**Kick-off memo: robot vacuum and mop**

A household-appliance maker is extending its floor-care range and needs a robot that vacuums and mops homes with hard floors and rugs. It will build 100,000 a year on its own lines, so drives and other units should be testable on the bench before final assembly.

The maker already has the docking station. It wets and washes the mop cloths, so the robot carries no water. The dock meets the robot's rear with two sprung contacts, 36 mm apart and 46 mm above the floor, supplying 20 V at up to 1.2 A.

Targets:
- Height at most 110 mm, to pass under furniture; at most 400 mm across in any direction, soft brushes aside.
- Mass at most 4 kg.
- Ratings: 14.4 V battery supply, 36 W, 2.5 h of cleaning per charge on hard floor at the normal setting.
- Sealed suction of at least 2,400 Pa.
- At least 300 ml of dust, emptied from above without tools.
- An unbroken mopped strip at least 230 mm wide, pressed on a level floor with at least 5 N in total.
- At least 0.25 m/s. The driven wheels must stay on the floor over dips of 20 mm.
- It maps rooms by itself, dark ones included. Any laser must be class 1 to IEC 60825-1.
- It notices furniture at a head-on push of 5 N or less, and side contact too. It doesn't fall down stairs or wet a rug.
- Owners change cloths and brushes without tools. A service bench changes the battery with a screwdriver.

Expect hair, fine dust, wet cloths and mild detergent every day. Processes and suppliers are open.

## Design

**What has to share the plan**

Three things compete for a body under 400 mm: a mop at least 230 mm wide, a dust bin, and a battery for 2.5 h. I start with the mop. A dragged cloth is simple but doesn't scrub. One large disc of 258 mm would run from the tail to 83 mm ahead of the middle, where the wheels and the suction mouth belong. Two counter-rotating pads of 134 mm, 124 mm apart, mop 124 + 134 = 258 mm, and their soft fringes overlap by 10 mm, to leave no dry stripe.

The pads take the tail. The bin stands behind the roller, above the front of the pads. The wheels stand near the middle, 222 mm apart, so that the robot turns on the spot. Battery and caster go in front. Blower and mop drives lie above the pads.

At 14.4 V, four 18650 cells of 2.5 Ah hold 36 Wh. Eight hold 72 Wh, which over 2.5 h allows a mean draw of 28.8 W, so I take eight. The pack is 134 x 37.5 x 37.5 mm and lies across the robot, with the main board above it.

A camera would save height but is blind in the dark. A rotating class 1 laser module looks out above the deck instead. The body is 80 mm high and the turret 98 mm.

**Driving, and staying on the floor**

I design for 3.48 kg, or 34 N. Carpet at 0.15 of the weight takes 5 N, and dragging cloths might add 3 N. On tyres of 35 mm radius that is 8 / 2 x 0.035 = 0.14 Nm a wheel, against 0.2 Nm rated. The reduction is 44/12 x 44/12 x 47/12 = 52.7, so 82 rpm at the wheel (0.3 m/s) asks 4,300 rpm of a 5,600 rpm motor.

Two equal stages would need a last wheel of 87 teeth. At module 0.7 its case would hang 1.6 mm above the floor. With three stages the case clears the floor by more than 15 mm. The same clusters then serve wheels, mops and side brush. Acetal gears run against nylon ones throughout. At 0.2 Nm the last mesh carries 12 N, about 12 / (3.5 x 0.7 x 0.3) = 16 MPa at the tooth's root.

Each wheel hangs on an arm that pivots 62 mm ahead of its axle and drops 25 mm. A tension spring of 0.4 N/mm, stretched by 36 mm, pulls with 14 N on a lever of 34.5 mm. That gives 8 N at the tyre with the wheel up and about 4 N at full drop. The spring's line lies outboard of both pivot eyes, so the outer eye bears about 16 N, more than the spring pulls. A rib of the chassis stands behind that eye's cheek and takes the load off the housing.

**Mops that also hold the nose down**

Each pad slides with its hexagon spindle under a spring of 0.6 N/mm, compressed by 4 mm: 2.4 N, plus roughly 0.6 N of its own weight. At a friction of 0.8 and a mean radius of 48 mm that needs 3 x 0.8 x 0.048 = 0.12 Nm, and the drive is rated at 0.3 Nm. Two sealed ball bearings help to keep water out of the gears. Spindle, clip and cap screws are stainless. A magnet holds each disc, and the pad peels off its hook tape.

The balance is delicate. I estimate the centre of mass 9 mm behind the axle, which tips the nose up with 34 x 9 = 306 Nmm. The pads push back with 6 N x 112 mm = 672 Nmm, so the caster stays down. With the discs off, the tail settles on a smooth steel glide.

**From floor to filter**

The roller turns at 1,200 rpm in a mouth 162 mm wide. A roller fixed in the chassis would lose the floor or dig into it as the body pitches. So its housing floats on two pivots, 2.2 mm down and 4.9 mm up, and a rubber elbow with two folds joins it to the bin. The blades reach 19.3 mm from an axis 19 mm high, so they just bend on the floor. The drive is rated at 0.055 Nm, which at this speed is 6.9 W from a 10 W motor.

The blower is bought, complete with its driver. Its 52 mm impeller at 23,000 rpm has a tip speed of 63 m/s. Density times speed squared is 4,700 Pa, and the 2,700 Pa rating is 0.57 of that. It floats between rubber washers and exhausts through foam and the left flank.

The bin is 423 ml inside. The corner takes 9, the filter and the space behind it 48, and the cover's finger wells 6, which leaves about 360 ml.

**Feeling furniture**

The front half is a floating bumper. Four pegs sit in diamond-shaped windows, so a hit from the side also drives it back along 45-degree ramps. Two microswitches, turned 43 degrees outward, sense both kinds of hit. Head-on they trip after 3 mm: two springs of 0.233 N/mm, then compressed by 7.5 mm, give 3.5 N, and the plungers add 0.7 N.

**Making and building it**

At 100,000 a year moulds are justified. Shells, chassis, cases and ducts are moulded ABS with walls mostly of 1.6 to 2.5 mm, drafted, and with slides where side openings need them. The turret guard is PC-ABS, and the windows are PC that passes infrared. Tyres are TPE moulded over the wheels. Axles, spindles and caster stem are cold headed, contacts stamped, gaskets die-cut. Motors, bearings, battery, floor sensors and the laser module are bought.

Wheel, mop, brush and roller drives are finished and run on the bench, then lowered into the chassis. Air path, board and leads follow, then the upper shell, scanner, lid and bumper. Battery and bottom shell come next, and roller, caster, side brush and mop discs last. Leads have slack at the wheel arms and at the roller housing. Main-board sockets of one series and pin count share one pin-out, so a swapped plug does no harm.

**Check against the brief**

- Height: met, 98 mm. Across: met, 364 mm at most, on the diagonal through a pad.
- Mass: met at the design mass of 3.48 kg; to be weighed.
- Ratings: 14.4 V is met. For 36 W, all but the 20 W blower must keep to 16 W, which is to be added up. The 2.5 h hold only at a mean of 28.8 W. At a steady 36 W it is 2 h. The normal setting therefore runs the blower at 19,800 rpm instead of 23,000. Its power goes with the cube of the speed, so its 20 W fall to 12.8 W, and the 36 W to 28.8 W. That costs some pick-up, as the blower then gives only about 2,000 Pa. It also drains the pack fully, so ageing calls for cells of more than 2.5 Ah or a still slower blower. To be tested.
- Suction: 2,700 Pa at full speed by the blower's rating, which leaves 300 Pa for leaks between mouth and blower; to be tested.
- Dust: met, about 360 ml, lifted out under the lid.
- Mopping: 258 mm over the fringes and about 6 N on a level floor. But the fringes, drawn 1.2 mm above the floor, wipe the middle 12 mm alone, and 0.8 mm of flattened pile uses up the spare 1 N; lower fringes and stiffer springs are needed. At the bottom of the float each spring gives only 1.2 N.
- Speed: met, 0.3 m/s. Dips: the wheels follow 25 mm. The wheel-drop switch opens after about 2.6 mm, so the software must ignore short signals. To be tested.
- Mapping: the module is sold as class 1; its IEC 60825-1 certificate is still to come. It needs no light; the maps are to be tested. Each of three turret posts shades sender and receiver in turn, about 10 degrees each time.
- Head-on contact: 4.2 N by calculation, which leaves 0.8 N for the bumper's friction. That and the force of a side hit are to be tested.
- Stairs: three sensors look down in front; to be tested. Nothing looks down behind, so reversing relies on the map. A map can be wrong and a falling robot can hurt someone, so the software must allow reversing only over floor that the front sensors have just crossed; to be tested. To dock, the robot drives up nose first until the bumper touches, backs off 50 mm to give the pads room to swing, turns on the spot and backs in. The pads and the glide leave no room for sensors in the tail.
- Rugs: the carpet sensor is 159 mm ahead of the pads, half a second at full speed. The pads can't lift, so the robot must steer away, or the owner takes the discs off. The one sensor, 69 mm left of the middle, misses a rug under the right pad alone; a second must go in on the right. To be tested.
- Dock: met, contacts 36 mm apart at 46 mm.
- Cloths, discs, roller and side brush come off by hand: met. Battery: met with a screwdriver, but mop discs and side brush, the bumper strip's eight screws and the bottom shell's ten come off first.
- Hair, dust and detergent: roller, side brush and caster pull out for cleaning; the life of bearings and ABS is to be tested.

Some weak spots stay open. The pads stop 41 mm short of the body's side, so a strip along walls stays unmopped. The robot climbs only about 8 mm, by my estimate. The maker has yet to say whether both will do. The switch plungers have 0.2 to 0.4 mm in hand at each end, which the mouldings must hold; the tolerance chain isn't worked out yet. The bumper's gate lies on the front of its rub band and needs clean trimming.

design.py (build123d, millimetres) builds the pieces and their assembly, and ends with product, the parts list, where each made piece names the folder of its shop programs. Its other words: bodies: what moves as one, the first standing still; joins: how the copies of a body hold; joints: a tree, each at 0 in the pose drawn; stops: copies that meet at the end of a range; couples: gears, screws, belts and cables; followers: pushed along until they touch; rolls: how it runs on the floor; springs: their two ends; cables: drawn only; order: each copy with the way it comes from, and how far; show: about six seconds of the product at work; along: threaded on before the wire is fixed; slings: cloth or cord fast to two bodies; limbs: a latch, tab or flap that bends as part of its piece; yearly: how many are made in a year; spec: the ratings, loads, sizes and flows of such a product; drives: what moves each axis. Part 1 of 4:

FILE: design.py
"""Robot vacuum and mop with a laser scanner, a floating roller and two mop discs. The nose points to -y, the robot's left to +x."""
import functools
import math

from build123d import *


# ---------------------------------------------------------------- body
WALL = 2
DRAFT = 0.6  # degrees, on hidden walls, ribs and bores
SHUT = 4  # degrees by which an edge leans where a mould's cavity and core shut on each other
PLATE_FILLET, WALL_FILLET, CASE_FILLET, THIN_FILLET, RIB_FILLET = 1.2, 1, 0.8, 0.6, 0.4  # inside corners: half the wall, or less where a neighbour is close
GATE_RELIEF = 0.7  # room for a gate's vestige in the face opposite
GATE_FLAT = 0.4  # a window's gate stands on a flat at one tip
LEAN = 3.5  # degrees by which bumper and skirt lean in
BODY_R = 169.5  # at the foot of bumper and skirt
BAND_R = 170.3  # rub band of the bumper
FLANK_R, CORNER_R, TAIL_R, TAIL_Y = 228, 85, 500, 175  # arcs of the rear outline, and its end
EDGE_R = 6  # round between sides and top
BELLY_Z, SKIRT_Z, TOP_Z = 11.5, 14, 80
LEDGE_Z, LEDGE_R, STRIP_Z = 16.3, 158, 13.5  # step of the bottom shell, and the bumper's strip that slides under it
PLATE_Z0, PLATE_Z1, RIM_Z = 16.5, 19, 26  # chassis plate, and its rim where the wall is cut down
DECK_Z0, DECK_Z1, PANEL_Z = 74, 76.5, 78  # deck under top panel and lid
PANEL_INSET = 16
PANEL_END_Y, LID_START_Y = 30.2, 31.2
BUMPER_TRAVEL, BUMPER_GAP, BUMPER_WALL, BAND_Z = 3.5, 7, 2.5, 22
WINDOW_Z, WINDOW_R, WINDOW_L, WINDOW_H, WINDOW_AZ, WINDOW_T = 50, 161, 92, 23, 63.5, 1.1
STRIP_IN_R, STRIP_SCREW_R, STRIP_SCREW_AZ = 152.5, 165, (-83, -66, -39, -14, 14, 39, 66, 83)
GUIDE_R, GUIDE_AZ, GUIDE_D = 154.6, (-58, -26, 26, 58), 4  # pegs of the strip
BUMPER_SWAY = 1.8  # a slanting or side hit moves the bumper this far aside, and as far back, along the 45 degree ramps of its pegs' windows
BUMPER_WAYS = [(0, 0), (BUMPER_SWAY, BUMPER_SWAY), (0, BUMPER_TRAVEL), (-BUMPER_SWAY, BUMPER_SWAY)]
SKID_X, SKID_T, SKID_H, SKID_Z, SKID_TIP_R = (22, 126), 1.5, 9, RIM_Z + 0.1, 153.5  # ribs on which the bumper slides on the chassis' rim
VENT_Z, VENT_ROWS, VENT_COLUMNS, VENT_RISE, VENT_FROM, VENT_STEP = 42, 7, 21, 4.4, 11, 0.95  # steps in degrees along the flank
SHELL_SCREWS = [(-49, -142), (49, -142), (-83, -104), (-63, -54), (62, -43), (150, 8), (-147, 21), (101, 49), (-130, 94), (132, 102)]
INSERT_SCREWS = [(-22, 102), (22, 102), (-24, 153), (24, 153)]
CUP_Z0, CUP_Z1, CUP_D = 17, 18.6, 8.4  # floor and bore of the wells for these screws
INSERT_EDGE = [(36, 62), (140, 139)]  # seam between bottom shell and rear insert, left half
FITTING_AT, FITTING_Z, FITTING_FIELD = (0, 161), 3, (46, 22)  # the tail's glide
RAMP_NOTCH_AZ, RAMP_NOTCH_W = (-55, -27.5, 27.5, 55), 18  # in the step of the bottom shell
LABEL_AT, LABEL_SIZE = (0, -72.5), (101, 49)
TUBES, TUBE_Z = [(-31, -108), (31, -108), (92, -114), (-86, -75), (120, 54), (-130, 50), (-50, 153), (50, 153)], 63  # screws of the upper shell
PANEL_SCREWS, PANEL_LUG_Z = [(-72, 35.3), (72, 35.3)], (74.8, 76)  # foot and screw seat of the top panel's lugs under the lid
PANEL_HOOK, PANEL_HOOK_Z = (72, -122), 68.7  # its snap hooks in front
CLIFF_R, CLIFF_AZ = 152.5, (-74.3, 0, 74.3)
CARPET_AT = (69, -116)
ROCKER_AT, ROCKER_TURN, ROCKER_Z = (147, 33), 103, 17
BUTTONS, BUTTON_D, BUTTON_TRAVEL, BUTTON_FLANGE_Z = [(-28, -93), (28, -93)], 15.4, 0.9, 76.7
HINGE_X, HINGE_Y, HINGE_Z, HINGE_W, LID_OPENS, LID_MAGNET = 55, 18, 76.2, 12, 119.4, (0, 150)  # the open lid leans on the turret
SHELL_GATE = (0, TAIL_Y - BUMPER_WALL / 2)  # under the upper shell's edge
CONTACT_Z, CONTACT_X, CONTACT_FACE_Y, CONTACT_OPENING = 46, 18, TAIL_Y, ((0, 48), 50, 22)  # charging contacts on the rear face
SPRING_X, SPRING_Z, SPRING_Y = 34, 31, (-161.3, -141.3)  # bumper springs
BUMP_SWITCH, BUMP_TURN, DROP_SWITCH = (58, -139, 28.5), 43, (128, -73.3, 27.4)  # the bump switches look outward, square to the rear flanks of the pegs' windows, and tell left from right
SWITCH_SPAN, SWITCH_H, PLUNGER_TIP, SWITCH_STROKE = 6.5, 5.8, 9.5, 3  # the switches trip at 0.8 of their 3 mm stroke
BUMP_PRESSED, DROP_PRESSED = 0.2, 2.7  # how far the plungers are in with the bumper out and the wheels up
DROP_CAM_D, DROP_CAM_Z = 4, DROP_SWITCH[2] + SWITCH_H / 2 - 0.5  # the bead on a wheel's arm that bears on its plunger's face
SPEAKER_AT, SPEAKER_Z = (-130, 73), 25.5
BATTERY_X, BATTERY_Y, BATTERY_Z, BAY_Z = (-56, 78), (-95.8, -58.3), 51.5, 53
BOARD_X, BOARD_Y, BOARD_Z, BOARD_T = (-76, 92), (-101, -47), 60.5, 1.6
BOARD_SCREWS = [(-69, -70), (-48, -92), (70, -92), (70, -63)]
PLUGS = {"SH": (1, 1.6), "SHL": (1, 1), "PicoBlade": (1.25, 1.7), "Pico-Lock": (1.5, 1.1), "PH": (2, 2.6), "VH": (3.96, 4.6)}  # series: pitch, height of the wires over the board
SOCKETS = {  # of the main board: edge, place along it, series. Sockets of one series and pin count have one pin-out, so that a lead in the wrong one does no harm
    "right wheel": ("rear", -69, "SH"), "scanner motor": ("rear", -34.5, "PicoBlade"), "right mop": ("rear", -25, "Pico-Lock"), "speaker": ("rear", -17.2, "SHL"), "bin": ("rear", -11, "SH"), "scanner": ("rear", -0.5, "SH"),
    "receivers": ("rear", 12, "SH"), "scanner angle": ("rear", 22, "SH"), "left mop": ("rear", 30.5, "Pico-Lock"), "roller": ("rear", 39, "PH"), "blower": ("rear", 50.5, "PH"), "dock": ("rear", 61, "PH"), "rocker": ("rear", 72.5, "VH"),
    "left wheel": ("rear", 84, "SH"), "left drop": ("left", -62, "SH"), "left eye": ("left", -74, "SH"), "battery": ("left", -87.5, "VH"),
    "right drop": ("right", -62, "SH"), "right eye": ("right", -84, "SH"), "right cliff": ("right", -93, "SH"),
    "brush": ("front", -60, "Pico-Lock"), "right bump": ("front", -21, "SH"), "front cliff": ("front", -11, "SH"), "buttons": ("front", 0, "SH"), "front eye": ("front", 11, "SH"), "left bump": ("front", 21, "SH"),
    "carpet": ("front", 58, "SH"), "left cliff": ("front", 81, "SH")}
EDGES = {"rear": (0, 1), "front": (0, -1), "left": (1, 0), "right": (-1, 0)}  # the way out
KEY_BOARD, KEY_BOARD_Z, KEY_SCREWS = (76, 16), 68.4, (-15, 15)
EYE_BOARD, EYE_R, EYE_AZ, EYE_Z, EYE_HOLES = (28, 22), 150, (-53.5, 0, 53.5), 57.5, [(-10.5, -7.8), (10.5, -7.8)]  # obstacle sensor boards
EYE_PARTS, EYE_TIP, EYE_BACKS, EYE_ROOF, EYE_WALL, EYE_EAR = (-10.4, 0, 10.4), 4.4, (-3.4, -4.6, -3.4), 4.2, 1.2, 1.6  # lamp, receiver and lamp, the place of their tips, and the chambers and ears of their hood

# ---------------------------------------------------------------- screws
PILOT, CLEAR, BOSS = 2.3, 3.2, 6.4  # for thread-forming screws 2.9
PILOT_S, CLEAR_S, BOSS_S = 1.75, 2.5, 4.8  # for thread-forming screws 2.2

# ---------------------------------------------------------------- gearing. In a gear case z = 0 is the motor's face and the output lies on the z axis
# Teeth and gear pins are greased for life with a PAO grease that is safe on ABS
MODULE, SHIFT, BACKLASH, FACE = 0.7, 0.35, 0.12, 3.5
PINION, CLUSTER, FINAL, BRUSH_FINAL, ROLLER_FINAL = 12, 44, 47, 36, 24  # teeth
CASE_T, CASE_H, ROLLER_CASE_H = 1.6, 13.6, 9.7
LEVELS = (2, 5.9, 9.8)  # the three planes of mesh
WEB_GATE_R = 7.5  # the wheel gear is gated in its web
SCREW_SPAN = 17  # between a small motor's screws

# ---------------------------------------------------------------- wheels and caster
TYRE_R, TYRE_X, TREADS = 35, (102, 120), 24
AXLE_Y, ARM_X = -2, 120.8
PIVOT, ARM_DROP = (-62, -12.5), 22.8  # from the axle; degrees
HORN, HOOK, HOOK_X, ANCHOR_Y, COVER_RIB = (-55, 30), (-53, 22), 144.3, 15, 2.2
FINGER_L, FINGER_CROOK = 6, (150, 2.2)  # the spring's finger, and the angle and length of its bent end
WHEEL_SCREWS = [(94.5, -26), (112, -74.5), (142.4, -14), (127.4, 28.6)]
HOOK_Y, HOOK_Z = AXLE_Y + HOOK[0] - 2, TYRE_R + HOOK[1]  # front end of a wheel's spring
NEAR_WELLS = [(abs(x), y) for x, y in SHELL_SCREWS if abs(x) > 140]  # screw wells that the wheel housings stand over
STEP_X, STEP_Y, STEP_Z = 117, -50, BOARD_Z + BOARD_T  # the inner front corner of a wheel housing is lower, beside the main board's sockets
HOOK_NOTCH_Y, HOOK_NOTCH_Z = (-58.6, -39.3), 63  # the arm's spring hook passes the housing's outer wall here
ABUTMENT_X, ABUTMENT_L, ABUTMENT_Z, ABUTMENT_LEAD = (138.9, 141), 7, 25.5, 0.8  # a rib of the chassis stands in that notch and takes the spring's pull off the pivot's outer eye
CASTER_Y, CASTER_WELL_D, CASTER_TRAIL, CASTER_R, CASTER_TOP = -123.5, 47, 8, 11, 28

# ---------------------------------------------------------------- brushes and mops
BRUSH_AT, BRUSH_R, BRUSH_TURN, BRUSH_CASE_Z, BRUSH_Z, HUB_TOP = (-102, -102), 84, 43.5, 42.7, 5.5, 11.1
HUB_D, HUB_FLOOR, HUB_ROOT, BRUSH_SQUARE, BRUSH_TIP = 9.6, 3.5, 5.9, 5.4, 3.7  # the rigid hub in the side brush's middle
BRUSH_LEGS = [(5, -21.5), (30, -20), (63, 25)]
ROLLER_Y, ROLLER_Z, ROLLER_X, ROLLER_CASE_X = 16.5, 19, (-85, 65), 70
ROLLER_ROWS, ROLLER_SWAY, CORE_D, CORE_BORE = 3, 2.8, 23, 17.6
TUFT_R, BLADE_R = 19.4, 19.3  # free; both are longer than the axis is high, and bend on the floor
GROOVE_W, GROOVE_D, GROOVE_FLANK = 4.4, 20.6, 31  # floor and flanks of the core's grooves, in which the feet of blades and bristle rows lie flush
TROUGH_R, TROUGH_X, TROUGH_Z = 19.8, (-96, 70), 7
ROLLER_HINGE, ROLLER_ARMS, ROLLER_FLOAT, SADDLE_Z = (-46, 24), (-45, 12), (-2, 4.5), 28.6
ROLLER_SQUARE, SOCKET_LAND, ROLLER_TILT = 4.3, (-6.5, -3.8), 7.2  # flats of its drive; the socket is close only at its floor, so that the roller swings out by this angle
BEARING_CAP, IDLER_PIN, IDLER_BOSS = 13, (3, 10), (6, 5)  # width of the cap; diameter and length of the idler's pin and of its boss
ROLLER_EARS = [(0.5, 25.5), (16.5, 19.5)]  # from the roller's axis
GUARD_X, GUARD_Y, GUARD_Z, MOUTH_X, MOUTH_Y, BARS = (-98, 82), (-9, 40.2), 5, (-89, 73), (0, 33), (-46.5, 30.5)
CATCH_X, CATCH_Z, BARB, CATCH_TAPER, CATCH_HOLE = (-72, 46), 25, 2.9, 3, 3.9  # the barbs are moulded through holes in the guard
FLOAT_STOPS = (-74, 36)  # posts of the deck that the roller housing rises against
THROAT_X, THROAT_Y, THROAT_Z = (-38, 22), (8, 28), 44
FOLDS, FOLD_PITCH, FOLD_DEPTH, ELBOW_T, ELBOW_GRIP = 2, 5.2, 4.4, 1.6, 1.45  # the elbow's bellows, whose slanted flanks are half as thick as its wall
MOP_X, MOP_Y, MOP_CASE_Z, PAD_D, DISC_D, CAP_D, CAP_SCREW_R = 62, 110, 37.9, 134, 118, 43, 18
MOP_FLOAT, SPINDLE_AF, SPINDLE_Z, CLIP_Z = (-2, 1.5), 5.4, (5, 30.1), 11.8
MOP_BEARINGS = (15, 20)
MOP_LEGS = [(28, 6), (-19, -17), (10.5, -44)]

# ---------------------------------------------------------------- air path
BIN_X, BIN_Y, BIN_Z, BIN_T, BIN_CHAMFER, BIN_R = (-112, 94), (44.2, 88), (PLATE_Z1, 74.4), 2, 19, 4
COVER_Z, COVER_HINGE, COVER_HINGE_X, COVER_OPENS = 75.8, (40.8, 72), (-88, 38), 90
LATCH_X, LATCH_W, LATCH_Z, LATCH_TAIL, LATCH_OPENS = (-64, 46), 10, 65, (92.4, 58.5), 6
BIN_GATE = (0, 62)
REED_AT, MAGNET_X, REED_Z = (-85, 91.65), -80, 60  # the magnet faces one blade of the reed, not its gap
DUCT_FACE_Y, MOUNT_GAP = 89.9, 1.7
INLET_Z, OUTLET_X, OUTLET_Z = (56, 69), (-36, 12), (60, 72)
BLOWER_AT, BLOWER_R, BLOWER_Z, BLOWER_EARS, EAR_R = (-12, 123), 31, (38, 58), (-40, 75, 160), 37
IMPELLER_D, EAR_T, EAR_HOLE = 52, 2, 4.6
SHOULDER_D, SHOULDER_L, SHOULDER_THREAD = 4, EAR_T + 2 * MOUNT_GAP, 7.6  # the blower's screws seat on their shoulders, and each ear floats between two rubber washers
DUCT_SCREWS = [(-41.5, 95.5), (12, 151)]
EXHAUST_AT, EXHAUST_TURN, EXHAUST_L, EXHAUST_EAR = (22.8, 126.3, 51.6), -21.2, 105, (100, -19)
FOAM_STOP, FOAM_STOP_Z = (EXHAUST_L + 1.8, EXHAUST_L + 8), 59  # a blade before the exhaust's mouth keeps the foam in

# ---------------------------------------------------------------- scanner
TURRET_Y, TURRET_D, TURRET_TOP, TURRET_SLOT, TURRET_CAP_D, SLOT_R = -34, 72, 98, (80.8, 89.5), 68, 3.5
RING_R = TURRET_D / 2 + 0.6  # the ring under the slots is wider inside than the roof, so that the mould shuts on a cone
SCAN_BASE_Z, BELT_Z, BELT_D, SCAN_PULLEYS, SCAN_MOTOR_X = 66, 72, 1.5, (54, 10), -50
SCAN_SCREW_R, SCAN_EAR_Z, SCAN_SEAT_Z = 41, (73, 74.6), 76.1
TEETH, TEETH_R, TEETH_Z, TOOTH_W = 15, (22, 23.2), 67.5, 4.4  # the ring that gives the angle; one tooth is half as wide and marks zero
FORK, FORK_R, FORK_Z = (4.2, 5, 5.2), sum(TEETH_R) / 2, 64.3
ANGLE_BOARD, ANGLE_R, ANGLE_HOLES = (24, 21), 21.5, [(-8, -6), (8, -6)]  # its board under the base
HOOD_R, HOOD_Z, HOOD_SCREW_R = 30, (78, 94.5), 21.5


# ================================================================ drawing aids
def polar(az, r):
    """A place on the plan, az degrees from the nose toward the robot's left."""
    return r * math.sin(math.radians(az)), -r * math.cos(math.radians(az))


def step(start, angle, r):
    return start[0] + r * math.cos(math.radians(angle)), start[1] + r * math.sin(math.radians(angle))


def bearing_of(a, b):
    return math.degrees(math.atan2(b[1] - a[1], b[0] - a[0]))


def crossing(a, ra, b, rb):
    """The point ra from a and rb from b, left of the way from a to b."""
    d = math.dist(a, b)
    return step(a, bearing_of(a, b) + math.degrees(math.acos((ra * ra + d * d - rb * rb) / (2 * ra * d))), ra)


def disc(at, d):
    return Face(Wire.make_circle(d / 2, Plane((*at, 0))))


def poly(points, r=0):
    if sum(a[0] * b[1] - a[1] * b[0] for a, b in zip(points, [*points[1:], points[0]])) < 0:
        points = points[::-1]
    face = Face(Wire.make_polygon([(*p, 0) for p in points]))
    return face.fillet_2d(r, face.vertices()) if r else face


def rect(xs, ys, r=0, grow=0):
    (x0, x1), (y0, y1) = sorted(xs), sorted(ys)
    return poly([(x0 - grow, y0 - grow), (x1 + grow, y0 - grow), (x1 + grow, y1 + grow), (x0 - grow, y1 + grow)], r)


def pad(at, w, h, r=0):
    return rect((at[0] - w / 2, at[0] + w / 2), (at[1] - h / 2, at[1] + h / 2), r)


def hexagon(af):
    return poly([step((0, 0), 60 * k, af / math.sqrt(3)) for k in range(6)])


def hull(*circles):
    """The outline of a belt drawn tight round circles (centre, radius)."""
    reach = lambda c, a: c[0][0] * math.cos(math.radians(a)) + c[0][1] * math.sin(math.radians(a)) + c[1]
    touched = [max(circles, key=lambda c: reach(c, k + 0.01)) for k in range(360)]
    ring = [c for c, before in zip(touched, [touched[-1], *touched]) if c is not before]
    runs = [bearing_of(a[0], b[0]) - math.degrees(math.acos((a[1] - b[1]) / math.dist(a[0], b[0]))) for a, b in zip(ring, [*ring[1:], ring[0]])]
    edges = []
    for k, (centre, r) in enumerate(ring):
        start, end, (onward, onward_r) = runs[k - 1], runs[k], ring[(k + 1) % len(ring)]
        edges.append(Edge.make_three_point_arc(*[step(centre, a, r) for a in (start, start + (end - start) % 360 / 2, end)]))
        edges.append(Edge.make_line(step(centre, end, r), step(onward, end, onward_r)))
    return Face(Wire(edges))


def slot(a, b, width):
    return hull((a, width / 2), (b, width / 2))


def merged(*faces):
    return faces[0].fuse(*faces[1:]).clean().faces()[0]


def prism(face, z0, z1, draft=DRAFT):
    """The outline as it is at z0, drawn to z1 and narrowing by the draft."""
    solid = Solid.extrude(face.moved(Location((0, 0, z0))), (0, 0, z1 - z0))
    if not draft:
        return solid
    sides = [f for f in solid.faces() if abs(f.normal_at().Z) < 0.5]
    return solid.draft(sides, Plane((0, 0, z0), z_dir=(0, 0, math.copysign(1, z1 - z0))), draft)


def flat(face, z0, z1):
    return prism(face, z0, z1, 0)


def rod(at, d, z0, z1, draft=DRAFT):
    """A round boss or hole, d across at z0."""
    base, length = Plane((*at, z0), x_dir=(0.6, 0.8, 0), z_dir=(0, 0, math.copysign(1, z1 - z0))), abs(z1 - z0)
    return Solid.make_cone(d / 2, d / 2 - length * math.tan(math.radians(draft)), length, base) if draft else Solid.make_cylinder(d / 2, length, base)


def pin(at, d, z0, z1):
    return rod(at, d, z0, z1, 0)


def face_at(solid, z):
    return min(solid.faces().filter_by(Axis.Z), key=lambda f: abs(f.center().Z - z))


def blunt(solid, z, r):
    """The solid, rounded at its end at that height: a hood, or the room in a tub."""
    return solid.fillet(r, face_at(solid, z).edges())


def footed(solid, z, r):
    """A wall or post with a fillet round its foot, where it stands on a plate at that height."""
    box = solid.bounding_box()
    plate = flat(rect((box.min.X, box.max.X), (box.min.Y, box.max.Y), 0, 2 * r), z, z - math.copysign(1, box.center().Z - z))
    standing = (solid + plate).solid()
    return standing.fillet(r, face_at(standing, z).inner_wires()[0].edges()) - plate


def seat(d, floor, mouth):
    """The bore for a pressed bush or bearing: straight at its floor, with a lead-in toward its mouth."""
    land = floor + math.copysign(2.8, mouth - floor)
    return pin((0, 0), d - 0.04, floor, land) + rod((0, 0), d - 0.04, land, mouth, -4)


def across(face, x0, x1, draft=0):
    """An outline in (y, z), drawn along x."""
    return prism(face, x0, x1, draft).moved(Location(Plane.YZ))


def along(face, y0, y1, draft=0):
    """An outline in (x, z), drawn along y."""
    return prism(face, -y0, -y1, draft).moved(Location(Plane.XZ))


def turned(section, at=(0, 0), sweep=360, start=90):
    """A section in (r, z), or its corners, revolved about a vertical axis."""
    face = (section if isinstance(section, Face) else poly(section)).moved(Location(Plane.XZ))
    return Solid.revolve(face, sweep, Axis.Z).moved(Location((*at, 0), (0, 0, start)))


def ring(bore, outside, z0, z1, edge=0):
    section = rect((bore / 2, outside / 2), (z0, z1))
    return turned(Face(section.outer_wire().chamfer_2d(edge, edge, section.vertices())) if edge else section)


def swung(shape, angle, at=(0, 0)):
    return shape.moved(Location((*at, 0), (0, 0, angle)))


def round_about(shape, count, start=0):
    return [swung(shape, start + 360 * k / count) for k in range(count)]


def both(*shapes):
    """The shapes and their mirror images on the robot's other side."""
    return [*shapes, *(s.mirror(Plane.YZ) for s in shapes)]


def solids_of(shapes):
    return [solid for shape in shapes for solid in shape.solids()]


def join(*shapes):
    add(solids_of(shapes))


def cut(*shapes):
    add(solids_of(shapes), mode=Mode.SUBTRACT)


def mirrored(piece):
    with BuildPart() as other:
        add(piece.mirror(Plane.YZ))
    return other.part


def involute(teeth, shift):
    """A spur gear's outline, 20 degrees, with a tooth on +x."""
    r, angle = MODULE * teeth / 2, math.radians(20)
    root, tip = r - MODULE * (1.25 - shift), r + MODULE * (1 + shift)
    roll = lambda a: math.tan(a) - a
    half = lambda q: math.degrees((MODULE * (math.pi / 2 + 2 * shift * math.tan(angle)) - BACKLASH / 2) / (2 * r) + roll(angle) - roll(math.acos(min(1, r * math.cos(angle) / q))))
    edges = []
    for k in range(teeth):
        rising, falling = ([step((0, 0), 360 * k / teeth + side * half(q), q) for q in (root, (root + tip) / 2, tip)] for side in (-1, 1))
        edges += [Edge.make_three_point_arc(*rising), Edge.make_line(rising[2], falling[2]), Edge.make_three_point_arc(*falling[::-1]),
                  Edge.make_line(falling[0], step((0, 0), 360 * (k + 1) / teeth - half(root), root))]
    return Face(Wire(edges))


# ================================================================ outlines that several pieces share
def plan(inset=0):
    """The body's outline: a half circle in front, flanks, corners and a flat tail."""
    flank, tail = (BODY_R - FLANK_R, 0), (0, TAIL_Y - TAIL_R)
    corner = crossing(tail, TAIL_R - CORNER_R, flank, FLANK_R - CORNER_R)
    corner = step(tail, 2 * bearing_of(tail, flank) - bearing_of(tail, corner), TAIL_R - CORNER_R)
    a, b = bearing_of(flank, corner), bearing_of(tail, corner)
    arc = lambda centre, r, start, end: Edge.make_three_point_arc(*[step(centre, t, r - inset) for t in (start, (start + end) / 2, end)])
    left = [arc(flank, FLANK_R, 0, a), arc(corner, CORNER_R, a, b)]
    right = [arc((-corner[0], corner[1]), CORNER_R, 180 - b, 180 - a), arc((-flank[0], 0), FLANK_R, 180 - a, 180)]
    return Face(Wire([*left, arc(tail, TAIL_R, b, 180 - b), *right, arc((0, 0), BODY_R, 180, 360)]))


@functools.cache
def skin(inset=0):
    """The body's outer shape, or the room inside a wall of that thickness."""
    body = prism(plan(inset), SKIRT_Z, TOP_Z - min(inset, WALL), LEAN)
    return body.fillet(EDGE_R - inset, body.faces().sort_by(Axis.Z)[-1].edges())


@functools.cache
def bumper_skin(inset=0, z0=SKIRT_Z):
    """The same for the round front."""
    r = lambda z: BODY_R - inset - (z - SKIRT_Z) * math.tan(math.radians(LEAN))
    top, rise = (TOP_Z, 0) if inset < WALL else (TOP_Z - WALL - 0.5, 1)  # the flange's underside rises inward, for the slide
    section = poly([(0, z0), (r(z0), z0), (r(top), top), (r(top) - 12, top + rise), (0, top + rise)])
    return turned(section.fillet_2d(EDGE_R - inset, [min(section.vertices(), key=lambda v: math.dist((v.X, v.Y), (r(top), top)))]))


def nose(back=0):
    """All that lies ahead of the bumper's slanted ends."""
    edge = [(152, -11 + back), (190, 12.6 + back), (190, -200)]
    return poly([*edge, *[(-x, y) for x, y in edge[::-1]]])


def tail_field(grow=0):
    """All that lies behind the seam of the rear insert."""
    edge = [*[(x, y - grow) for x, y in INSERT_EDGE], (INSERT_EDGE[-1][0], 200)]
    return poly([*edge, *[(-x, y) for x, y in edge[::-1]]])


def bin_corners(grow=0):
    (x0, x1), (y0, y1), corner = BIN_X, BIN_Y, BIN_CHAMFER + 0.6 * grow
    return [(x0 - grow, y0 - grow), (x1 + grow, y0 - grow), (x1 + grow, y1 + grow - corner), (x1 + grow - corner, y1 + grow), (x0 - grow, y1 + grow)]


def bin_outline(grow=0, r=BIN_R):
    return poly(bin_corners(grow), r + grow)


def bin_notches():
    """Room in the well and the deck for the hinges and latches of the bin's cover."""
    return [*[prism(rect((x - 6.6, x + 6.6), (COVER_HINGE[0] - 5.8, BIN_Y[0] + 2)), COVER_HINGE[1] - 4.6, TOP_Z, -1) for x in COVER_HINGE_X],
            *[prism(rect((x - LATCH_W / 2 - 1, x + LATCH_W / 2 + 1), (BIN_Y[1] - 2, LATCH_TAIL[0] + 0.6)), LATCH_TAIL[1] - 1, TOP_Z, -1) for x in LATCH_X]]


def swept(places, r, way=1):
    """All that circles round these places cover as the bumper floats; way -1: as seen from the bumper."""
    return hull(*[((x + way * dx, y + way * dy), r) for x, y in places for dx, dy in BUMPER_WAYS])


def well_outline(grow=0):
    """The bin's well is deeper in front by the flange of the elbow."""
    return bin_outline(0.9 + grow).moved(Location((0, -0.3, 0)))


def scanner_outline(inset=0):
    return hull(((0, 0), 34.6 - inset), ((SCAN_MOTOR_X, 0), 14 - inset))


def at_cliffs(w, h, r=1, out=0):
    return [swung(pad((0, -CLIFF_R - out), w, h, r), az) for az in CLIFF_AZ]


def rocker_outline(w, h, r=0):
    return swung(pad((0, 0), w, h, r), ROCKER_TURN, ROCKER_AT)


def window_tool(az, shrink=0):
    """A window's outline, drawn along the slide that forms it."""
    outline = slot((-(WINDOW_L - WINDOW_H) / 2, WINDOW_Z), ((WINDOW_L - WINDOW_H) / 2, WINDOW_Z), WINDOW_H - 2 * shrink)
    face, way = swung(outline.moved(Location((0, -WINDOW_R, 0)) * Location(Plane.XZ)), az), Vector(math.copysign(1, az), 0, 0) if az else Vector(0, -1, 0)
    return Solid.extrude(face.moved(Location(way * -8)), way * 40)


def window_tip(az, reach):
    """All within reach of the tip at which a window is gated."""
    x, y, _ = place_of(Rot(0, 0, -abs(az)), WINDOW_L / 2, -WINDOW_R, 0)
    return flat(rect((-200, 200), (-200, y + reach)) if az else rect((x - reach, 200), (-200, 0)), 0, 90)


def window_seat(az):
    """A window's rebate, deeper under the pane's gate, and its opening."""
    rebate = window_tool(az, -0.2)
    return rebate - bumper_skin(WINDOW_T), (rebate & window_tip(az, GATE_FLAT + 1)) - bumper_skin(WINDOW_T + GATE_RELIEF), window_tool(az, 2.2)


def vents():
    """Places (y, z) and sizes of the exhaust holes, which fade toward the ends of their field."""
    holes = []
    for row in range(VENT_ROWS):
        for column in range(row % 2, VENT_COLUMNS, 2):
            size = (1.6, 2.2, 2.8, 3.4)[min(column, VENT_COLUMNS - 1 - column, 3)]
            holes.append(((FLANK_R * math.sin(math.radians(VENT_FROM + column * VENT_STEP)), VENT_Z + (row - VENT_ROWS // 2) * VENT_RISE), size))
    return holes


def train(motor, second_angle, final, bulge):
    """Axes of a three-stage train: motor, first cluster, second cluster, output."""
    apart = MODULE * (PINION + CLUSTER) / 2
    second = step((0, 0), second_angle, MODULE * (PINION + final) / 2)
    first = crossing(second, apart, motor, apart) if bulge > 0 else crossing(motor, apart, second, apart)
    return motor, first, second, (0, 0)


WHEEL_TRAIN, MOP_TRAIN, BRUSH_TRAIN = train((-52, 5), 138, FINAL, -1), train((42, -14), -72, FINAL, -1), train((49, 16), -10, BRUSH_FINAL, 1)
ROLLER_IDLER = step((0, 0), 135, MODULE * ROLLER_FINAL)
ROLLER_CLUSTER = step(ROLLER_IDLER, 156, MODULE * (ROLLER_FINAL + PINION) / 2)
ROLLER_MOTOR = step(ROLLER_CLUSTER, 183, MODULE * (PINION + CLUSTER) / 2)
HOOK_POST = step(HOOK, -75, 3.6)
WHEEL_LUGS = [(-31, -10.2), HORN, step((0, 0), 50, 20.4)]
MOP_LUGS = [step((0, 0), 180, 20.4), step(MOP_TRAIN[2], -125, 19.4), step(MOP_TRAIN[0], 20, 13.7)]
BRUSH_LUGS = [step((0, 0), -160, 16.6), step(BRUSH_TRAIN[1], 90, 19.4), step(BRUSH_TRAIN[0], -45, 13.7)]
ROLLER_LUGS = [step((0, 0), 15, 12.6), step(ROLLER_CLUSTER, 80, 19.4), step(ROLLER_MOTOR, 130, 14)]

# Frames of the gear cases in the robot; side is 1 on the left and -1 on the right
arm_frame = lambda side: Location(Plane((side * ARM_X, AXLE_Y, TYRE_R), x_dir=(0, side, 0), z_dir=(side, 0, 0)))
mop_frame = lambda side: Location(Plane((side * MOP_X, MOP_Y, MOP_CASE_Z), x_dir=(1, 0, 0), z_dir=(0, 0, -1)))
BRUSH_FRAME = Location(Plane((*BRUSH_AT, BRUSH_CASE_Z), x_dir=(1, 0, 0), z_dir=(0, 0, -1)))
ROLLER_FRAME = Location(Plane((ROLLER_CASE_X, ROLLER_Y, ROLLER_Z), x_dir=(0, 1, 0), z_dir=(1, 0, 0)))
EXHAUST_FRAME = Location(EXHAUST_AT, (0, 0, EXHAUST_TURN))
SCAN_FRAME = Location((0, TURRET_Y, 0))
place_of = lambda frame, *point: tuple((frame * Location(point)).position)


def socket_at(name, inset):
    edge, place, _ = SOCKETS[name]
    return {"rear": (place, BOARD_Y[1] - inset), "front": (place, BOARD_Y[0] + inset), "left": (BOARD_X[1] - inset, place), "right": (BOARD_X[0] + inset, place)}[edge]


DRIVE_SCREWS = [*[(s * x, y) for s in (1, -1) for x, y in WHEEL_SCREWS], *[(s * (MOP_X + x), MOP_Y - y) for s in (1, -1) for x, y in MOP_LEGS],
                *[(BRUSH_AT[0] + x, BRUSH_AT[1] - y) for x, y in BRUSH_LEGS]]
BLOWER_SCREWS = [step(BLOWER_AT, a, EAR_R) for a in BLOWER_EARS]
EXHAUST_SCREW = place_of(EXHAUST_FRAME, *EXHAUST_EAR, 0)[:2]
CAP_SCREWS = [(x + dx, ROLLER_HINGE[0]) for x in ROLLER_ARMS for dx in (-9.5, 9.5)]
STRIP_SCREWS = [polar(az, STRIP_SCREW_R) for az in STRIP_SCREW_AZ]
SCAN_SCREWS = [step((0, 0), a, SCAN_SCREW_R) for a in (50, 130, 230, 310)]
DROP_SWITCHES = [Location((s * DROP_SWITCH[0], *DROP_SWITCH[1:])) for s in (1, -1)]
BUMP_SWITCHES = [Location((s * BUMP_SWITCH[0], *BUMP_SWITCH[1:]), (0, 0, 180 + s * BUMP_TURN)) for s in (1, -1)]
SWITCH_SCREWS = [(place_of(p, dx, 0, 0)[:2], p.position.Z) for p in DROP_SWITCHES + BUMP_SWITCHES for dx in (-SWITCH_SPAN / 2, SWITCH_SPAN / 2)]
ANGLE_SCREWS = [(x, ANGLE_R - y) for x, y in ANGLE_HOLES]
ROLLER_RISEN = step(ROLLER_HINGE, bearing_of(ROLLER_HINGE, (ROLLER_Y, ROLLER_Z)) + ROLLER_FLOAT[1], math.dist(ROLLER_HINGE, (ROLLER_Y, ROLLER_Z)))
HOOD_SCREWS = [step((0, 0), a, HOOD_SCREW_R) for a in (90, 210, 330)]
EYE_SCREWS = [place_of(Rot(0, 0, az), x, -EYE_R - y, 0)[:2] for az in EYE_AZ for x, y in EYE_HOLES]


# ================================================================ chassis and shells
def chassis_outline(inset=0):
    shoulder = 14 + inset
    outline = merged(disc((0, 0), 2 * (LEDGE_R - inset)), plan(7 + inset) & rect((-200, 200), (shoulder, 200)))
    return outline.fillet_2d(WALL, [v for v in outline.vertices() if math.isclose(v.Y, shoulder)])


def wheel_bay():
    """The chassis is open under the left wheel and its arm."""
    return poly([(100.3, -38), (109.5, -38), (109.5, -69), (138.4, -69), (138.4, 21), (123, 21), (123, 38), (100.3, 38)], 1)


def roller_bay():
    return poly([(-98.6, -9.6), (67, -9.6), (67, -32), (85, -32), (85, 41.3), (-98.6, 41.3)], 1)


def posts():
    """Places, heights and pilot holes of the chassis' posts that take a screw from above."""
    return [(BOARD_SCREWS[0], BOARD_Z, PILOT_S), *[(p, BLOWER_Z[0] - MOUNT_GAP, PILOT) for p in BLOWER_SCREWS], *[(p, OUTLET_Z[0], PILOT) for p in DUCT_SCREWS], (EXHAUST_SCREW, EXHAUST_AT[2] - 1, PILOT)]


def rocker_opening():
    return rocker_outline(32.4, 26.4, 3)


def lead_slot():
    """The battery's lead leaves its hood here."""
    return prism(rect((BATTERY_X[1] - 3, BATTERY_X[1] + 6), (-86, -72)), PLATE_Z0, BAY_Z + 3, -SHUT)


def abutment():
    """The cheek of the left wheel's pivot slides down its lead-in, and bears on its front."""
    y, top = HOOK_NOTCH_Y[0], ABUTMENT_Z
    lead_in = poly([(y - ABUTMENT_LEAD, top - 2 * ABUTMENT_LEAD), (y + ABUTMENT_LEAD, top), (y - ABUTMENT_LEAD, top)])
    return prism(rect(ABUTMENT_X, (y, y + ABUTMENT_L)), PLATE_Z1, top) - across(lead_in, *ABUTMENT_X)

def make_chassis():
    bay, caster, (hinge_y, hinge_z) = rect(BATTERY_X, BATTERY_Y, 2, 1), (0, CASTER_Y), ROLLER_HINGE
    wells, sag = SHELL_SCREWS + INSERT_SCREWS, math.radians(-ROLLER_FLOAT[0])
    with BuildPart() as chassis:
        join(prism(chassis_outline(), PLATE_Z0, DECK_Z0), *[prism(disc(p, 15), PLATE_Z0, PLATE_Z1) for p in wells])
        room = prism(chassis_outline(2.6), DECK_Z0, PLATE_Z1)
        cut(blunt(room, PLATE_Z1, PLATE_FILLET), room & flat(rocker_opening(), PLATE_Z1, RIM_Z))
        # the wall is cut down behind the bumper, the vents and the contacts, and makes way for the wheel housings and the mop drives
        cut(prism(rect((-200, 200), (-200, -44)), RIM_Z, TOP_Z, -1), prism(rect((-36, 36), (150, 200)), 36, TOP_Z, -2),
            *both(prism(rect((110, 200), (40, 118)), RIM_Z, TOP_Z, -1), prism(rect((128, 170), (-73, -57)), RIM_Z + 1, PLATE_Z1), prism(rect((86, 150), (108, 160)), PLATE_Z1, TOP_Z, -1)))
        # bin well, open above the inlet and the outlet; its front stands at the edge of the roller's bay, and has no fillet outside
        well = prism(well_outline(1.4), DECK_Z0, PLATE_Z1, -0.52)
        well += footed(well, PLATE_Z1, PLATE_FILLET) & flat(rect((-200, 200), (BIN_Y[0], 200)), PLATE_Z1, RIM_Z)
        well -= blunt(prism(well_outline(), DECK_Z0, PLATE_Z1, 0.52), PLATE_Z1, PLATE_FILLET)
        join(well.cut(prism(rect(THROAT_X, (39, 47), 0, ELBOW_GRIP + ELBOW_T), INLET_Z[0] - ELBOW_T, 80, -DRAFT), prism(rect((OUTLET_X[0] - 1, OUTLET_X[1] + 1), (80, 95)), OUTLET_Z[0] - 0.5, 80, -1), *bin_notches()))
        # shelf and end stop of the bin's reed switch
        join(*[prism(rect((REED_AT[0] + dx - 0.6, REED_AT[0] + dx + 0.6), (BIN_Y[1] + 1.2, REED_AT[1] + 1.2)), REED_Z + dz, PLATE_Z1, -0.52) for dx, dz in ((-5, -1.5), (3, -1.5), (7.7, 1.5))])
        # hoods over battery, caster and sensors
        hoods = [(prism(rect(BATTERY_X, BATTERY_Y, 4, 3.2), PLATE_Z1, BAY_Z + WALL), BAY_Z + WALL), (rod(caster, CASTER_WELL_D + 3.6, PLATE_Z1, CASTER_TOP + 3), CASTER_TOP + 3)]
        join(*[footed(blunt(hood, top, WALL_FILLET + WALL), PLATE_Z1, PLATE_FILLET) for hood, top in hoods],
             rod(caster, 8.4, CASTER_TOP + 3, CASTER_TOP + 12), rod(CARPET_AT, 17, PLATE_Z1, 25.8), *[prism(f, PLATE_Z1, 28.8) for f in at_cliffs(27.6, 9.8, 2)])
        # bosses, posts and tubes
        join(*[rod(p, 14.8, PLATE_Z1, CUP_Z1 + 1.8, 30) for p in wells], *[rod(p, BOSS, PLATE_Z1, 26.8) for p in wells],
             *[rod(p, 7, top, PLATE_Z1, -DRAFT) for p, top, _ in posts()], *[rod(p, 10, TUBE_Z, PLATE_Z1, -DRAFT) for p in TUBES],
             *[rod(p, BOSS_S + 0.4, BAY_Z + WALL, BOARD_Z) for p in BOARD_SCREWS[1:]], rod((11, -80), 3.6, BAY_Z + WALL, BOARD_Z), *[rod(p, BOSS_S + 0.4, PLATE_Z1, SADDLE_Z) for p in CAP_SCREWS])
        # saddles and rests of the roller housing
        for x in ROLLER_ARMS:
            saddles = [prism(pad((x + dx, hinge_y), 3, 8.4), PLATE_Z1, SADDLE_Z) for dx in (-3.4, 3.4)]
            notch = across(hull(((hinge_y, hinge_z), 1.6), ((hinge_y, SADDLE_Z + 2), 1.7)), x - 6.2, x + 6.2)
            join(*[s - notch for s in saddles], flat(pad((x, -14), 6, 3), PLATE_Z1, hinge_z - 3.5 / math.cos(sag) - (-12.5 - hinge_y) * math.tan(sag)))
        # channels of the bumper springs, posts of the switches, seat of the speaker
        flared = lambda half, y0, y1: poly([(SPRING_X + s * (half + (SPRING_Y[1] - y) / 10), y) for s, y in ((-1, y0), (1, y0), (1, y1), (-1, y1))])  # the springs sway with the bumper
        channel = prism(flared(5.1, -151, SPRING_Y[1] + 1.8), PLATE_Z1, SPRING_Z + 3.5)
        channel -= prism(flared(3.3, -153, SPRING_Y[1] + 0.05), SPRING_Z + 3.5, PLATE_Z1)
        join(*both(channel, prism(rect((SPRING_X - 0.8, SPRING_X + 0.8), (-151, SPRING_Y[1] + 0.5)), PLATE_Z1, SPRING_Z - 3.1)))
        join(*[rod(p, BOSS_S, PLATE_Z1, z) for p, z in SWITCH_SCREWS])
        join(rod(SPEAKER_AT, 28.6, PLATE_Z1, SPEAKER_Z - 1.1) - rod(SPEAKER_AT, 25.6, SPEAKER_Z, PLATE_Z1))
        # stop of the exhaust's foam
        join(prism(slot(*[place_of(EXHAUST_FRAME, x, 0, 0)[:2] for x in FOAM_STOP], 1.4), FOAM_STOP_Z, PLATE_Z1, -0.52))
        # abutments of the wheel housings, and stiffening ribs
        join(*both(abutment()))
        join(*[prism(slot(a, b, 1.4), PLATE_Z1, 25) for a, b in [((35, -111), (58, -114)), ((79, -116), (88, -114.5)), ((81, -90), (124, -92)), ((96, 60), (115, 55.5)),
                                                                 ((125, 56), (152.5, 62)), ((-135, 50), (-156.5, 46)), ((-30, -54.5), (-30, -12)), ((-12, -54.5), (-12, -12))]])
        # rooms from below
        cut(blunt(prism(bay, PLATE_Z0, BAY_Z), BAY_Z, WALL_FILLET), blunt(rod(caster, CASTER_WELL_D, PLATE_Z0, CASTER_TOP + 1), CASTER_TOP + 1, WALL_FILLET),
            rod(CARPET_AT, 13.6, PLATE_Z0, 24), *[prism(f, PLATE_Z0, 27) for f in at_cliffs(24.6, 6.8)],
            *[pin(p, CUP_D + 3.2, PLATE_Z0, CUP_Z1) for p in wells], *[rod(p, 7.6, PLATE_Z0, TUBE_Z - WALL) for p in TUBES], *[rod(p, 4.4, PLATE_Z0, top - 10.5) for p, top, _ in posts()])
        join(pin(caster, 9, CASTER_TOP, CASTER_TOP + 1))  # thrust face of the caster
        cut(rod(BIN_GATE, 10, PLATE_Z1, PLATE_Z1 - GATE_RELIEF, 45))
        # openings
        cut(*both(flat(wheel_bay(), PLATE_Z0, PLATE_Z1), pin((MOP_X, MOP_Y), 22.2, PLATE_Z0, PLATE_Z1)), flat(roller_bay(), PLATE_Z0, PLATE_Z1), pin(BRUSH_AT, 16.2, PLATE_Z0, PLATE_Z1),
            flat(rocker_opening(), PLATE_Z0, PLATE_Z1), lead_slot())
        # holes
        cut(*[pin(p, CLEAR, PLATE_Z0, PLATE_Z1) for p in DRIVE_SCREWS], *[pin(p, CLEAR, TUBE_Z - 3, TUBE_Z) for p in TUBES], *[rod(p, PILOT + 0.05, CUP_Z1, 27) for p in wells],
            *[rod(p, d + 0.05, top, top - 9) for p, top, d in posts()], *[rod(p, PILOT_S, BOARD_Z, BAY_Z + 1.2) for p in BOARD_SCREWS[1:]], *[rod(p, PILOT_S + 0.05, z, z - 8) for p, z in SWITCH_SCREWS],
            *[rod(p, PILOT_S, SADDLE_Z, PLATE_Z1) for p in CAP_SCREWS], rod(caster, 4.35, CASTER_TOP, CASTER_TOP + 12, 0.52),
            pin(CARPET_AT, 7, 23, 26), *[flat(f, 26, 29) for f in at_cliffs(12, 3.6, 0.3)])  # the plugs of these sensors pass their holes
    return chassis.part


def screw_wells(places):
    """Wells that sink the heads of the screws from below."""
    join(*[rod(p, CUP_D + 2.8, SKIRT_Z, CUP_Z1) for p in places])
    cut(*[rod(p, CUP_D + 0.1, BELLY_Z, CUP_Z0) for p in places], *[pin(p, CLEAR, CUP_Z0, CUP_Z1) for p in places])


def bottom_outline():
    rear = (plan(0.6) - nose(BUMPER_GAP + 1)).faces()[0]
    return (merged(disc((0, 0), 2 * LEDGE_R), rear, disc(BRUSH_AT, 32)) - tail_field()).faces()[0]


def wheel_opening():
    return poly([(100, -42.5), (138.3, -42.5), (138.3, 20), (122.6, 20), (122.6, 38), (100, 38)], 2.5)


def case_relief():
    return flat(rect((ROLLER_CASE_X - 2, GUARD_X[1] + 3), (-16, 0), 2), SKIRT_Z - 0.8, SKIRT_Z)  # room for the roller's gear case as it sinks


def make_bottom_shell():
    outline, ahead = bottom_outline(), lambda y: flat(rect((-200, 200), (-200, y)), 0, 30)
    with BuildPart() as shell:
        join(flat(outline, BELLY_Z, SKIRT_Z))
        # ledge round the front; the cliff sensors' frames and the side brush's collar stay down
        ledge = turned([(144.8, SKIRT_Z), (148.2, LEDGE_Z), (LEDGE_R, LEDGE_Z), (LEDGE_R, SKIRT_Z)]) & ahead(-1)
        join(ledge.cut(*[flat(f, SKIRT_Z, 20) for f in at_cliffs(24.4, 6.7)], pin(BRUSH_AT, 27, SKIRT_Z, 20)), pin(BRUSH_AT, 32, SKIRT_Z, LEDGE_Z) - pin(BRUSH_AT, 27, SKIRT_Z, 20))
        join(*[pin(polar(az, GUIDE_R + 0.4), 8, BELLY_Z, LEDGE_Z) for az in (GUIDE_AZ[0], GUIDE_AZ[-1])])  # ears round the outer pegs' windows
        join(*[swung(flat(rect((-RAMP_NOTCH_W / 2 - 1.5, RAMP_NOTCH_W / 2 + 1.5), (-149, -143.6)), SKIRT_Z, LEDGE_Z), az) for az in RAMP_NOTCH_AZ])
        screw_wells(SHELL_SCREWS)
        step_down = turned([(145.4, BELLY_Z), (149, STRIP_Z + 0.3), (175, STRIP_Z + 0.3), (175, BELLY_Z)]) & ahead(-3)
        cut(step_down.cut(*[flat(f, 0, 20) for f in at_cliffs(27.4, 20, 2, -5.2)], pin(BRUSH_AT, 32, 0, 20)))
        cut(*[swung(flat(rect((-RAMP_NOTCH_W / 2, RAMP_NOTCH_W / 2), (-152, -145.2)), BELLY_Z, STRIP_Z + 0.3), az) for az in RAMP_NOTCH_AZ])
        # dish for the side brush, field for the label, latch bar behind the roller guard
        cut(turned([(16.5, BELLY_Z), (17.5, BELLY_Z + 1), (29, BELLY_Z + 1), (36, BELLY_Z)], BRUSH_AT))
        cut(flat(pad(LABEL_AT, *LABEL_SIZE, 4), BELLY_Z, BELLY_Z + 0.3))
        bar = (GUARD_Y[1] - 5, INSERT_EDGE[0][1] - 3)
        cut(flat(rect(GUARD_X, bar, 4, 0.8) - rect(GUARD_X, bar, 3, -0.4), BELLY_Z, BELLY_Z + 0.7))
        cut(case_relief())
        # recess of the rocker switch, ribs under the chassis
        join(prism(rocker_outline(31.8, 25.8, 3), SKIRT_Z, ROCKER_Z + 1.8))
        cut(prism(rocker_outline(28, 22, 2.5), BELLY_Z, ROCKER_Z, 6), flat(rocker_outline(19.4, 13), ROCKER_Z, ROCKER_Z + 2))
        join(*[flat(rect(xs, (y - 0.6, y + 0.6)), SKIRT_Z, PLATE_Z0) for xs, y in [((-52, 52), -30), ((-90, 88), 51), ((28, 84), -104)]], pin((0, CASTER_Y), CASTER_WELL_D + 3.6, SKIRT_Z, PLATE_Z0))
        # openings
        cut(*both(flat(wheel_opening(), 0, 20)), flat(rect(GUARD_X, (GUARD_Y[0], GUARD_Y[1] + 0.6), 6, 0.8), 0, 20), pin((0, CASTER_Y), CASTER_WELL_D, 0, 20), pin(BRUSH_AT, 16.4, 0, 20),
            pin(CARPET_AT, 12, 0, 20), rod(CARPET_AT, 14.4, BELLY_Z, BELLY_Z + 1.2, 45), *[flat(f, 0, 20) for f in at_cliffs(21.2, 5.6, 2.7)],
            *[flat(swept([polar(az, GUIDE_R)], GUIDE_D / 2 + 0.02), 0, 20) for az in GUIDE_AZ])
    return shell.part


def insert_outline():
    return (plan(0.6) & tail_field(-0.4)).faces()[0]


def make_rear_insert():
    foot, (w, h) = FITTING_Z + FITTING_HEAD, FITTING_FIELD
    gusset = lambda reach: along(poly([(4.6, BELLY_Z), (4.6, foot + 1), (5.6, foot + 1), (reach, BELLY_Z)]), -1, 1) & prism(pad((0, 0), 40, 1.3), BELLY_Z, foot)
    with BuildPart() as insert:
        join(flat(insert_outline(), BELLY_Z, SKIRT_Z), rod(FITTING_AT, 12, SKIRT_Z, PLATE_Z0))
        screw_wells(INSERT_SCREWS)
        join(*both(ring(15.6, 20, SKIRT_Z, MOP_BEARINGS[0] - 0.2).moved(Location((MOP_X, MOP_Y, 0)))))  # keep the mops' lower bearings in
        join(*both(flat(slot((84, 112), (118, 130), 1.2), SKIRT_Z, PLATE_Z0)), flat(slot((-25, 72), (25, 72), 1.2), SKIRT_Z, PLATE_Z0))
        # post of the tail's glide with four gussets, in a field of its own
        join(rod(FITTING_AT, 11.8, BELLY_Z, foot, 2), *[swung(gusset(reach), 90 * k, FITTING_AT) for k, reach in enumerate((12.5, 9.5, 12.5, 8.5))])
        cut(flat(pad(FITTING_AT, w + 0.8, h + 0.8, 2.4) - pad(FITTING_AT, w - 0.8, h - 0.8, 1.6), BELLY_Z, BELLY_Z + 0.4), *both(flat(pad((17.5, FITTING_AT[1] + 4), 7, 1.2), BELLY_Z, BELLY_Z + 0.4)))
        cut(*both(pin((MOP_X, MOP_Y), 14, 0, 20)), rod(FITTING_AT, 8, PLATE_Z0, foot + 2.8, 1), pin(FITTING_AT, 3.95, foot, PLATE_Z0), pin(SHELL_GATE, 3.6, SKIRT_Z - GATE_RELIEF, SKIRT_Z))
    return insert.part


FITTING_HEAD = 2.2
FITTING_PROFILE = [(0, 0.9), (1.5, 0.9), (1.7, 0), (2.8, 0), (3.6, 0.3), (4, 1), (4, FITTING_HEAD), (2, FITTING_HEAD), (2, 4.6), (1.7, 4.9), (0, 4.9)]


def make_rear_fitting():
    """A smooth steel glide. With the mop discs off the tail sinks onto it with 1 N, and the bare spindles stay 1 mm above the floor."""
    with BuildPart() as fitting:
        join(turned(FITTING_PROFILE))
    return fitting.part


def bumper_room():
    """All that the upper shell leaves to the bumper."""
    low = prism(nose(BUMPER_GAP), SKIRT_Z, DECK_Z0, -DRAFT)
    return low + prism(face_at(low, DECK_Z0).moved(Location((0, 0, -DECK_Z0))), DECK_Z0, TOP_Z + 1, -SHUT)  # above the deck the shell's ends lean further


def make_upper_shell():
    cutter, front, (hook_x, hook_y) = bumper_room(), (0, BUMPER_TRAVEL), PANEL_HOOK
    hung = [*[(p, EYE_Z) for p in EYE_SCREWS], *[((x, BUTTONS[0][1]), KEY_BOARD_Z + BOARD_T) for x in KEY_SCREWS]]
    sunk = [*[((x, y + TURRET_Y), SCAN_EAR_Z[0], 7) for x, y in SCAN_SCREWS], *[(p, PANEL_LUG_Z[0], 6.3) for p in PANEL_SCREWS]]  # place, floor and length of the boss
    with BuildPart() as shell:
        join((skin() - skin(BUMPER_WALL)) - cutter)
        # deck, with a bead on which the bumper's flange rides
        clear = lambda d: (disc(front, d) & disc(BUMPER_WAYS[1], d + 2.2) & disc(BUMPER_WAYS[3], d + 2.2)).faces()[0]  # trimmed at the sides for its sway
        bead = flat(clear(319.6) - clear(314.6), DECK_Z1, PANEL_Z - 0.5)
        join(prism(plan(PANEL_INSET - 2.6), PANEL_Z + 0.5, DECK_Z0, 1) - cutter, (flat(clear(321.6), DECK_Z0, DECK_Z1) + bead) & cutter)
        cut(prism(plan(PANEL_INSET - 0.6), TOP_Z, DECK_Z1, 1) - cutter)
        # bosses under the deck
        join(*[rod(p, BOSS, TUBE_Z, DECK_Z0, -DRAFT) for p in TUBES], *[rod(p, BOSS_S, z, DECK_Z0, -DRAFT) for p, z in hung],
             *[s for p, z, length in sunk for s in (pin(p, 11.2, z - 1.6, DECK_Z0), rod(p, BOSS_S, z - length, z - 1.6, -DRAFT))], pin(LID_MAGNET, 9.4, DECK_Z0 - 1, DECK_Z0),
             *both(flat(pad((HINGE_X, HINGE_Y), HINGE_W + 11, 7), DECK_Z0 - 1.6, DECK_Z0), prism(rect((hook_x - 4.2, hook_x + 1.9), (hook_y - 5, hook_y + 5)), DECK_Z0, PANEL_HOOK_Z)))
        cut(*[rod(p, PILOT + 0.05, TUBE_Z, DECK_Z0) for p in TUBES], *[rod(p, PILOT_S + 0.05, z, min(z + 9, DECK_Z0 + 0.9)) for p, z in hung], *[rod(p, PILOT_S + 0.05, z, z - length) for p, z, length in sunk],
            *[pin(p, 8.5, PANEL_LUG_Z[0], DECK_Z1) for p in PANEL_SCREWS], pin(LID_MAGNET, 6.15, DECK_Z1 - 2, DECK_Z1),
            *both(prism(rect((hook_x - 2.6, hook_x + 0.15), (hook_y - 3.3, hook_y + 3.3)), PANEL_HOOK_Z, DECK_Z1, -DRAFT)))
        # posts that end the roller housing's float
        join(*[prism(pad((x, ROLLER_RISEN[0]), w, h), ROLLER_RISEN[1] + TROUGH_R + 1.6, DECK_Z0, -DRAFT) for x in FLOAT_STOPS for w, h in ((7, 1.3), (1.3, 7))])
        # openings for bin, scanner, buttons and hinges
        pocket = [flat(scanner_outline(-0.4), 70, 80), *[prism(slot(p, (0, 0), 8), SCAN_EAR_Z[0], 80, -1) for p in SCAN_SCREWS]]
        cut(flat(well_outline(), 70, PANEL_Z), *bin_notches(), *[s.moved(SCAN_FRAME) for s in pocket], *[s for p in BUTTONS for s in (pin(p, 12, 70, 80), pin(p, BUTTON_D + 5, BUTTON_FLANGE_Z - BUTTON_TRAVEL, 80))],
            *both(prism(rect((HINGE_X - HINGE_W / 2 - 0.2, HINGE_X + HINGE_W / 2 + 0.2), (HINGE_Y - 11.5, LID_START_Y + 9.6)), 70, 80, -1),
                  across(hull(((HINGE_Y, HINGE_Z), 1.6), ((HINGE_Y, TOP_Z), 1.7)), HINGE_X - HINGE_W / 2 - 3.7, HINGE_X + HINGE_W / 2 + 3.7)))
        # exhaust vents on the left flank; the speaker's on the right, and the opening of the contact panel
        cut(*both(*[across(disc(p, d), 125, 175) for p, d in vents()]))
        cut(along(pad(*CONTACT_OPENING, 4), 165, 180))
    return shell.part


def panel_lugs(z0, z1):
    return [flat(slot(p, (p[0], PANEL_END_Y - 4), 8), z0, z1) for p in PANEL_SCREWS]


def make_top_panel():
    outline, (x, y), z = lambda inset: (plan(PANEL_INSET + inset) & rect((-200, 200), (-200, PANEL_END_Y))).faces()[0], PANEL_HOOK, PANEL_HOOK_Z
    with BuildPart() as panel:
        join(flat(outline(0), PANEL_Z, TOP_Z))
        fillet(panel.faces().sort_by(Axis.Z)[-1].edges().filter_by(GeomType.CIRCLE), 0.5)
        rib = flat(outline(1.5) - outline(2.7), DECK_Z1, PANEL_Z)  # stands on the deck
        join(rib, *[flat(rect(xs, (at - 0.6, at + 0.6)), DECK_Z1, PANEL_Z) for xs, at in [((-60, 60), -112), ((-135, -68), -40), ((55, 135), -40), ((-40, 40), 24)]])
        # two screws under the lid and two hooks with ramps both ways hold it, so that it comes off from above
        join(*panel_lugs(DECK_Z1, PANEL_Z), *[pin(p, 7.6, PANEL_LUG_Z[0], DECK_Z1) for p in PANEL_SCREWS])
        cut(flat(rect((-100, 100), (PANEL_END_Y, 60)), PANEL_Z - 0.2, PANEL_Z), *[s for p in PANEL_SCREWS for s in (pin(p, 4.8, PANEL_LUG_Z[1], PANEL_Z), pin(p, CLEAR_S, 70, PANEL_Z))])
        hook = poly([(x - 1.5, PANEL_Z), (x - 1.2, z - 3.2), (x - 0.2, z - 3.2), (x + 0.8, z - 1.2), (x + 0.8, z - 0.7), (x, z + 0.1), (x, DECK_Z1), (x + 0.9, DECK_Z1), (x + 0.9, PANEL_Z)])
        join(*both(along(hook, y - 4, y + 4) & prism(pad((x, y), 10, 6), PANEL_Z, 60)))
        cut(pin((0, TURRET_Y), TURRET_D + 6, 70, 90), *[pin(p, BUTTON_D + 1.2, 70, 90) for p in BUTTONS])
    return panel.part


def make_bin_lid():
    outline = lambda inset: (plan(PANEL_INSET + inset) & rect((-200, 200), (LID_START_Y + 2 * inset, 200))).faces()[0]
    with BuildPart() as lid:
        join(flat(outline(0), PANEL_Z, TOP_Z))
        fillet(lid.faces().sort_by(Axis.Z)[-1].edges().filter_by(GeomType.CIRCLE), 0.5)
        rib = flat(plan(PANEL_INSET + 1.5) - plan(PANEL_INSET + 2.7), DECK_Z1, PANEL_Z) & flat(outline(1), 70, 80)  # rests on the deck
        join(rib, flat(rect((-110, 110), (104, 105.2)), DECK_Z1, PANEL_Z), pin(LID_MAGNET, 8.6, DECK_Z1 + 0.2, PANEL_Z),
             *both(*[flat(pad((HINGE_X + s * (HINGE_W / 2 + 0.75), LID_START_Y + 5), 1.2, 8), DECK_Z1 + 0.3, PANEL_Z) for s in (-1, 1)]))
        cut(flat(slot((-14, TAIL_Y - PANEL_INSET), (14, TAIL_Y - PANEL_INSET), 2.4), 70, 90), pin(LID_MAGNET, 6.15, DECK_Z1, DECK_Z1 + 2.2))  # finger nick and magnet
    return lid.part
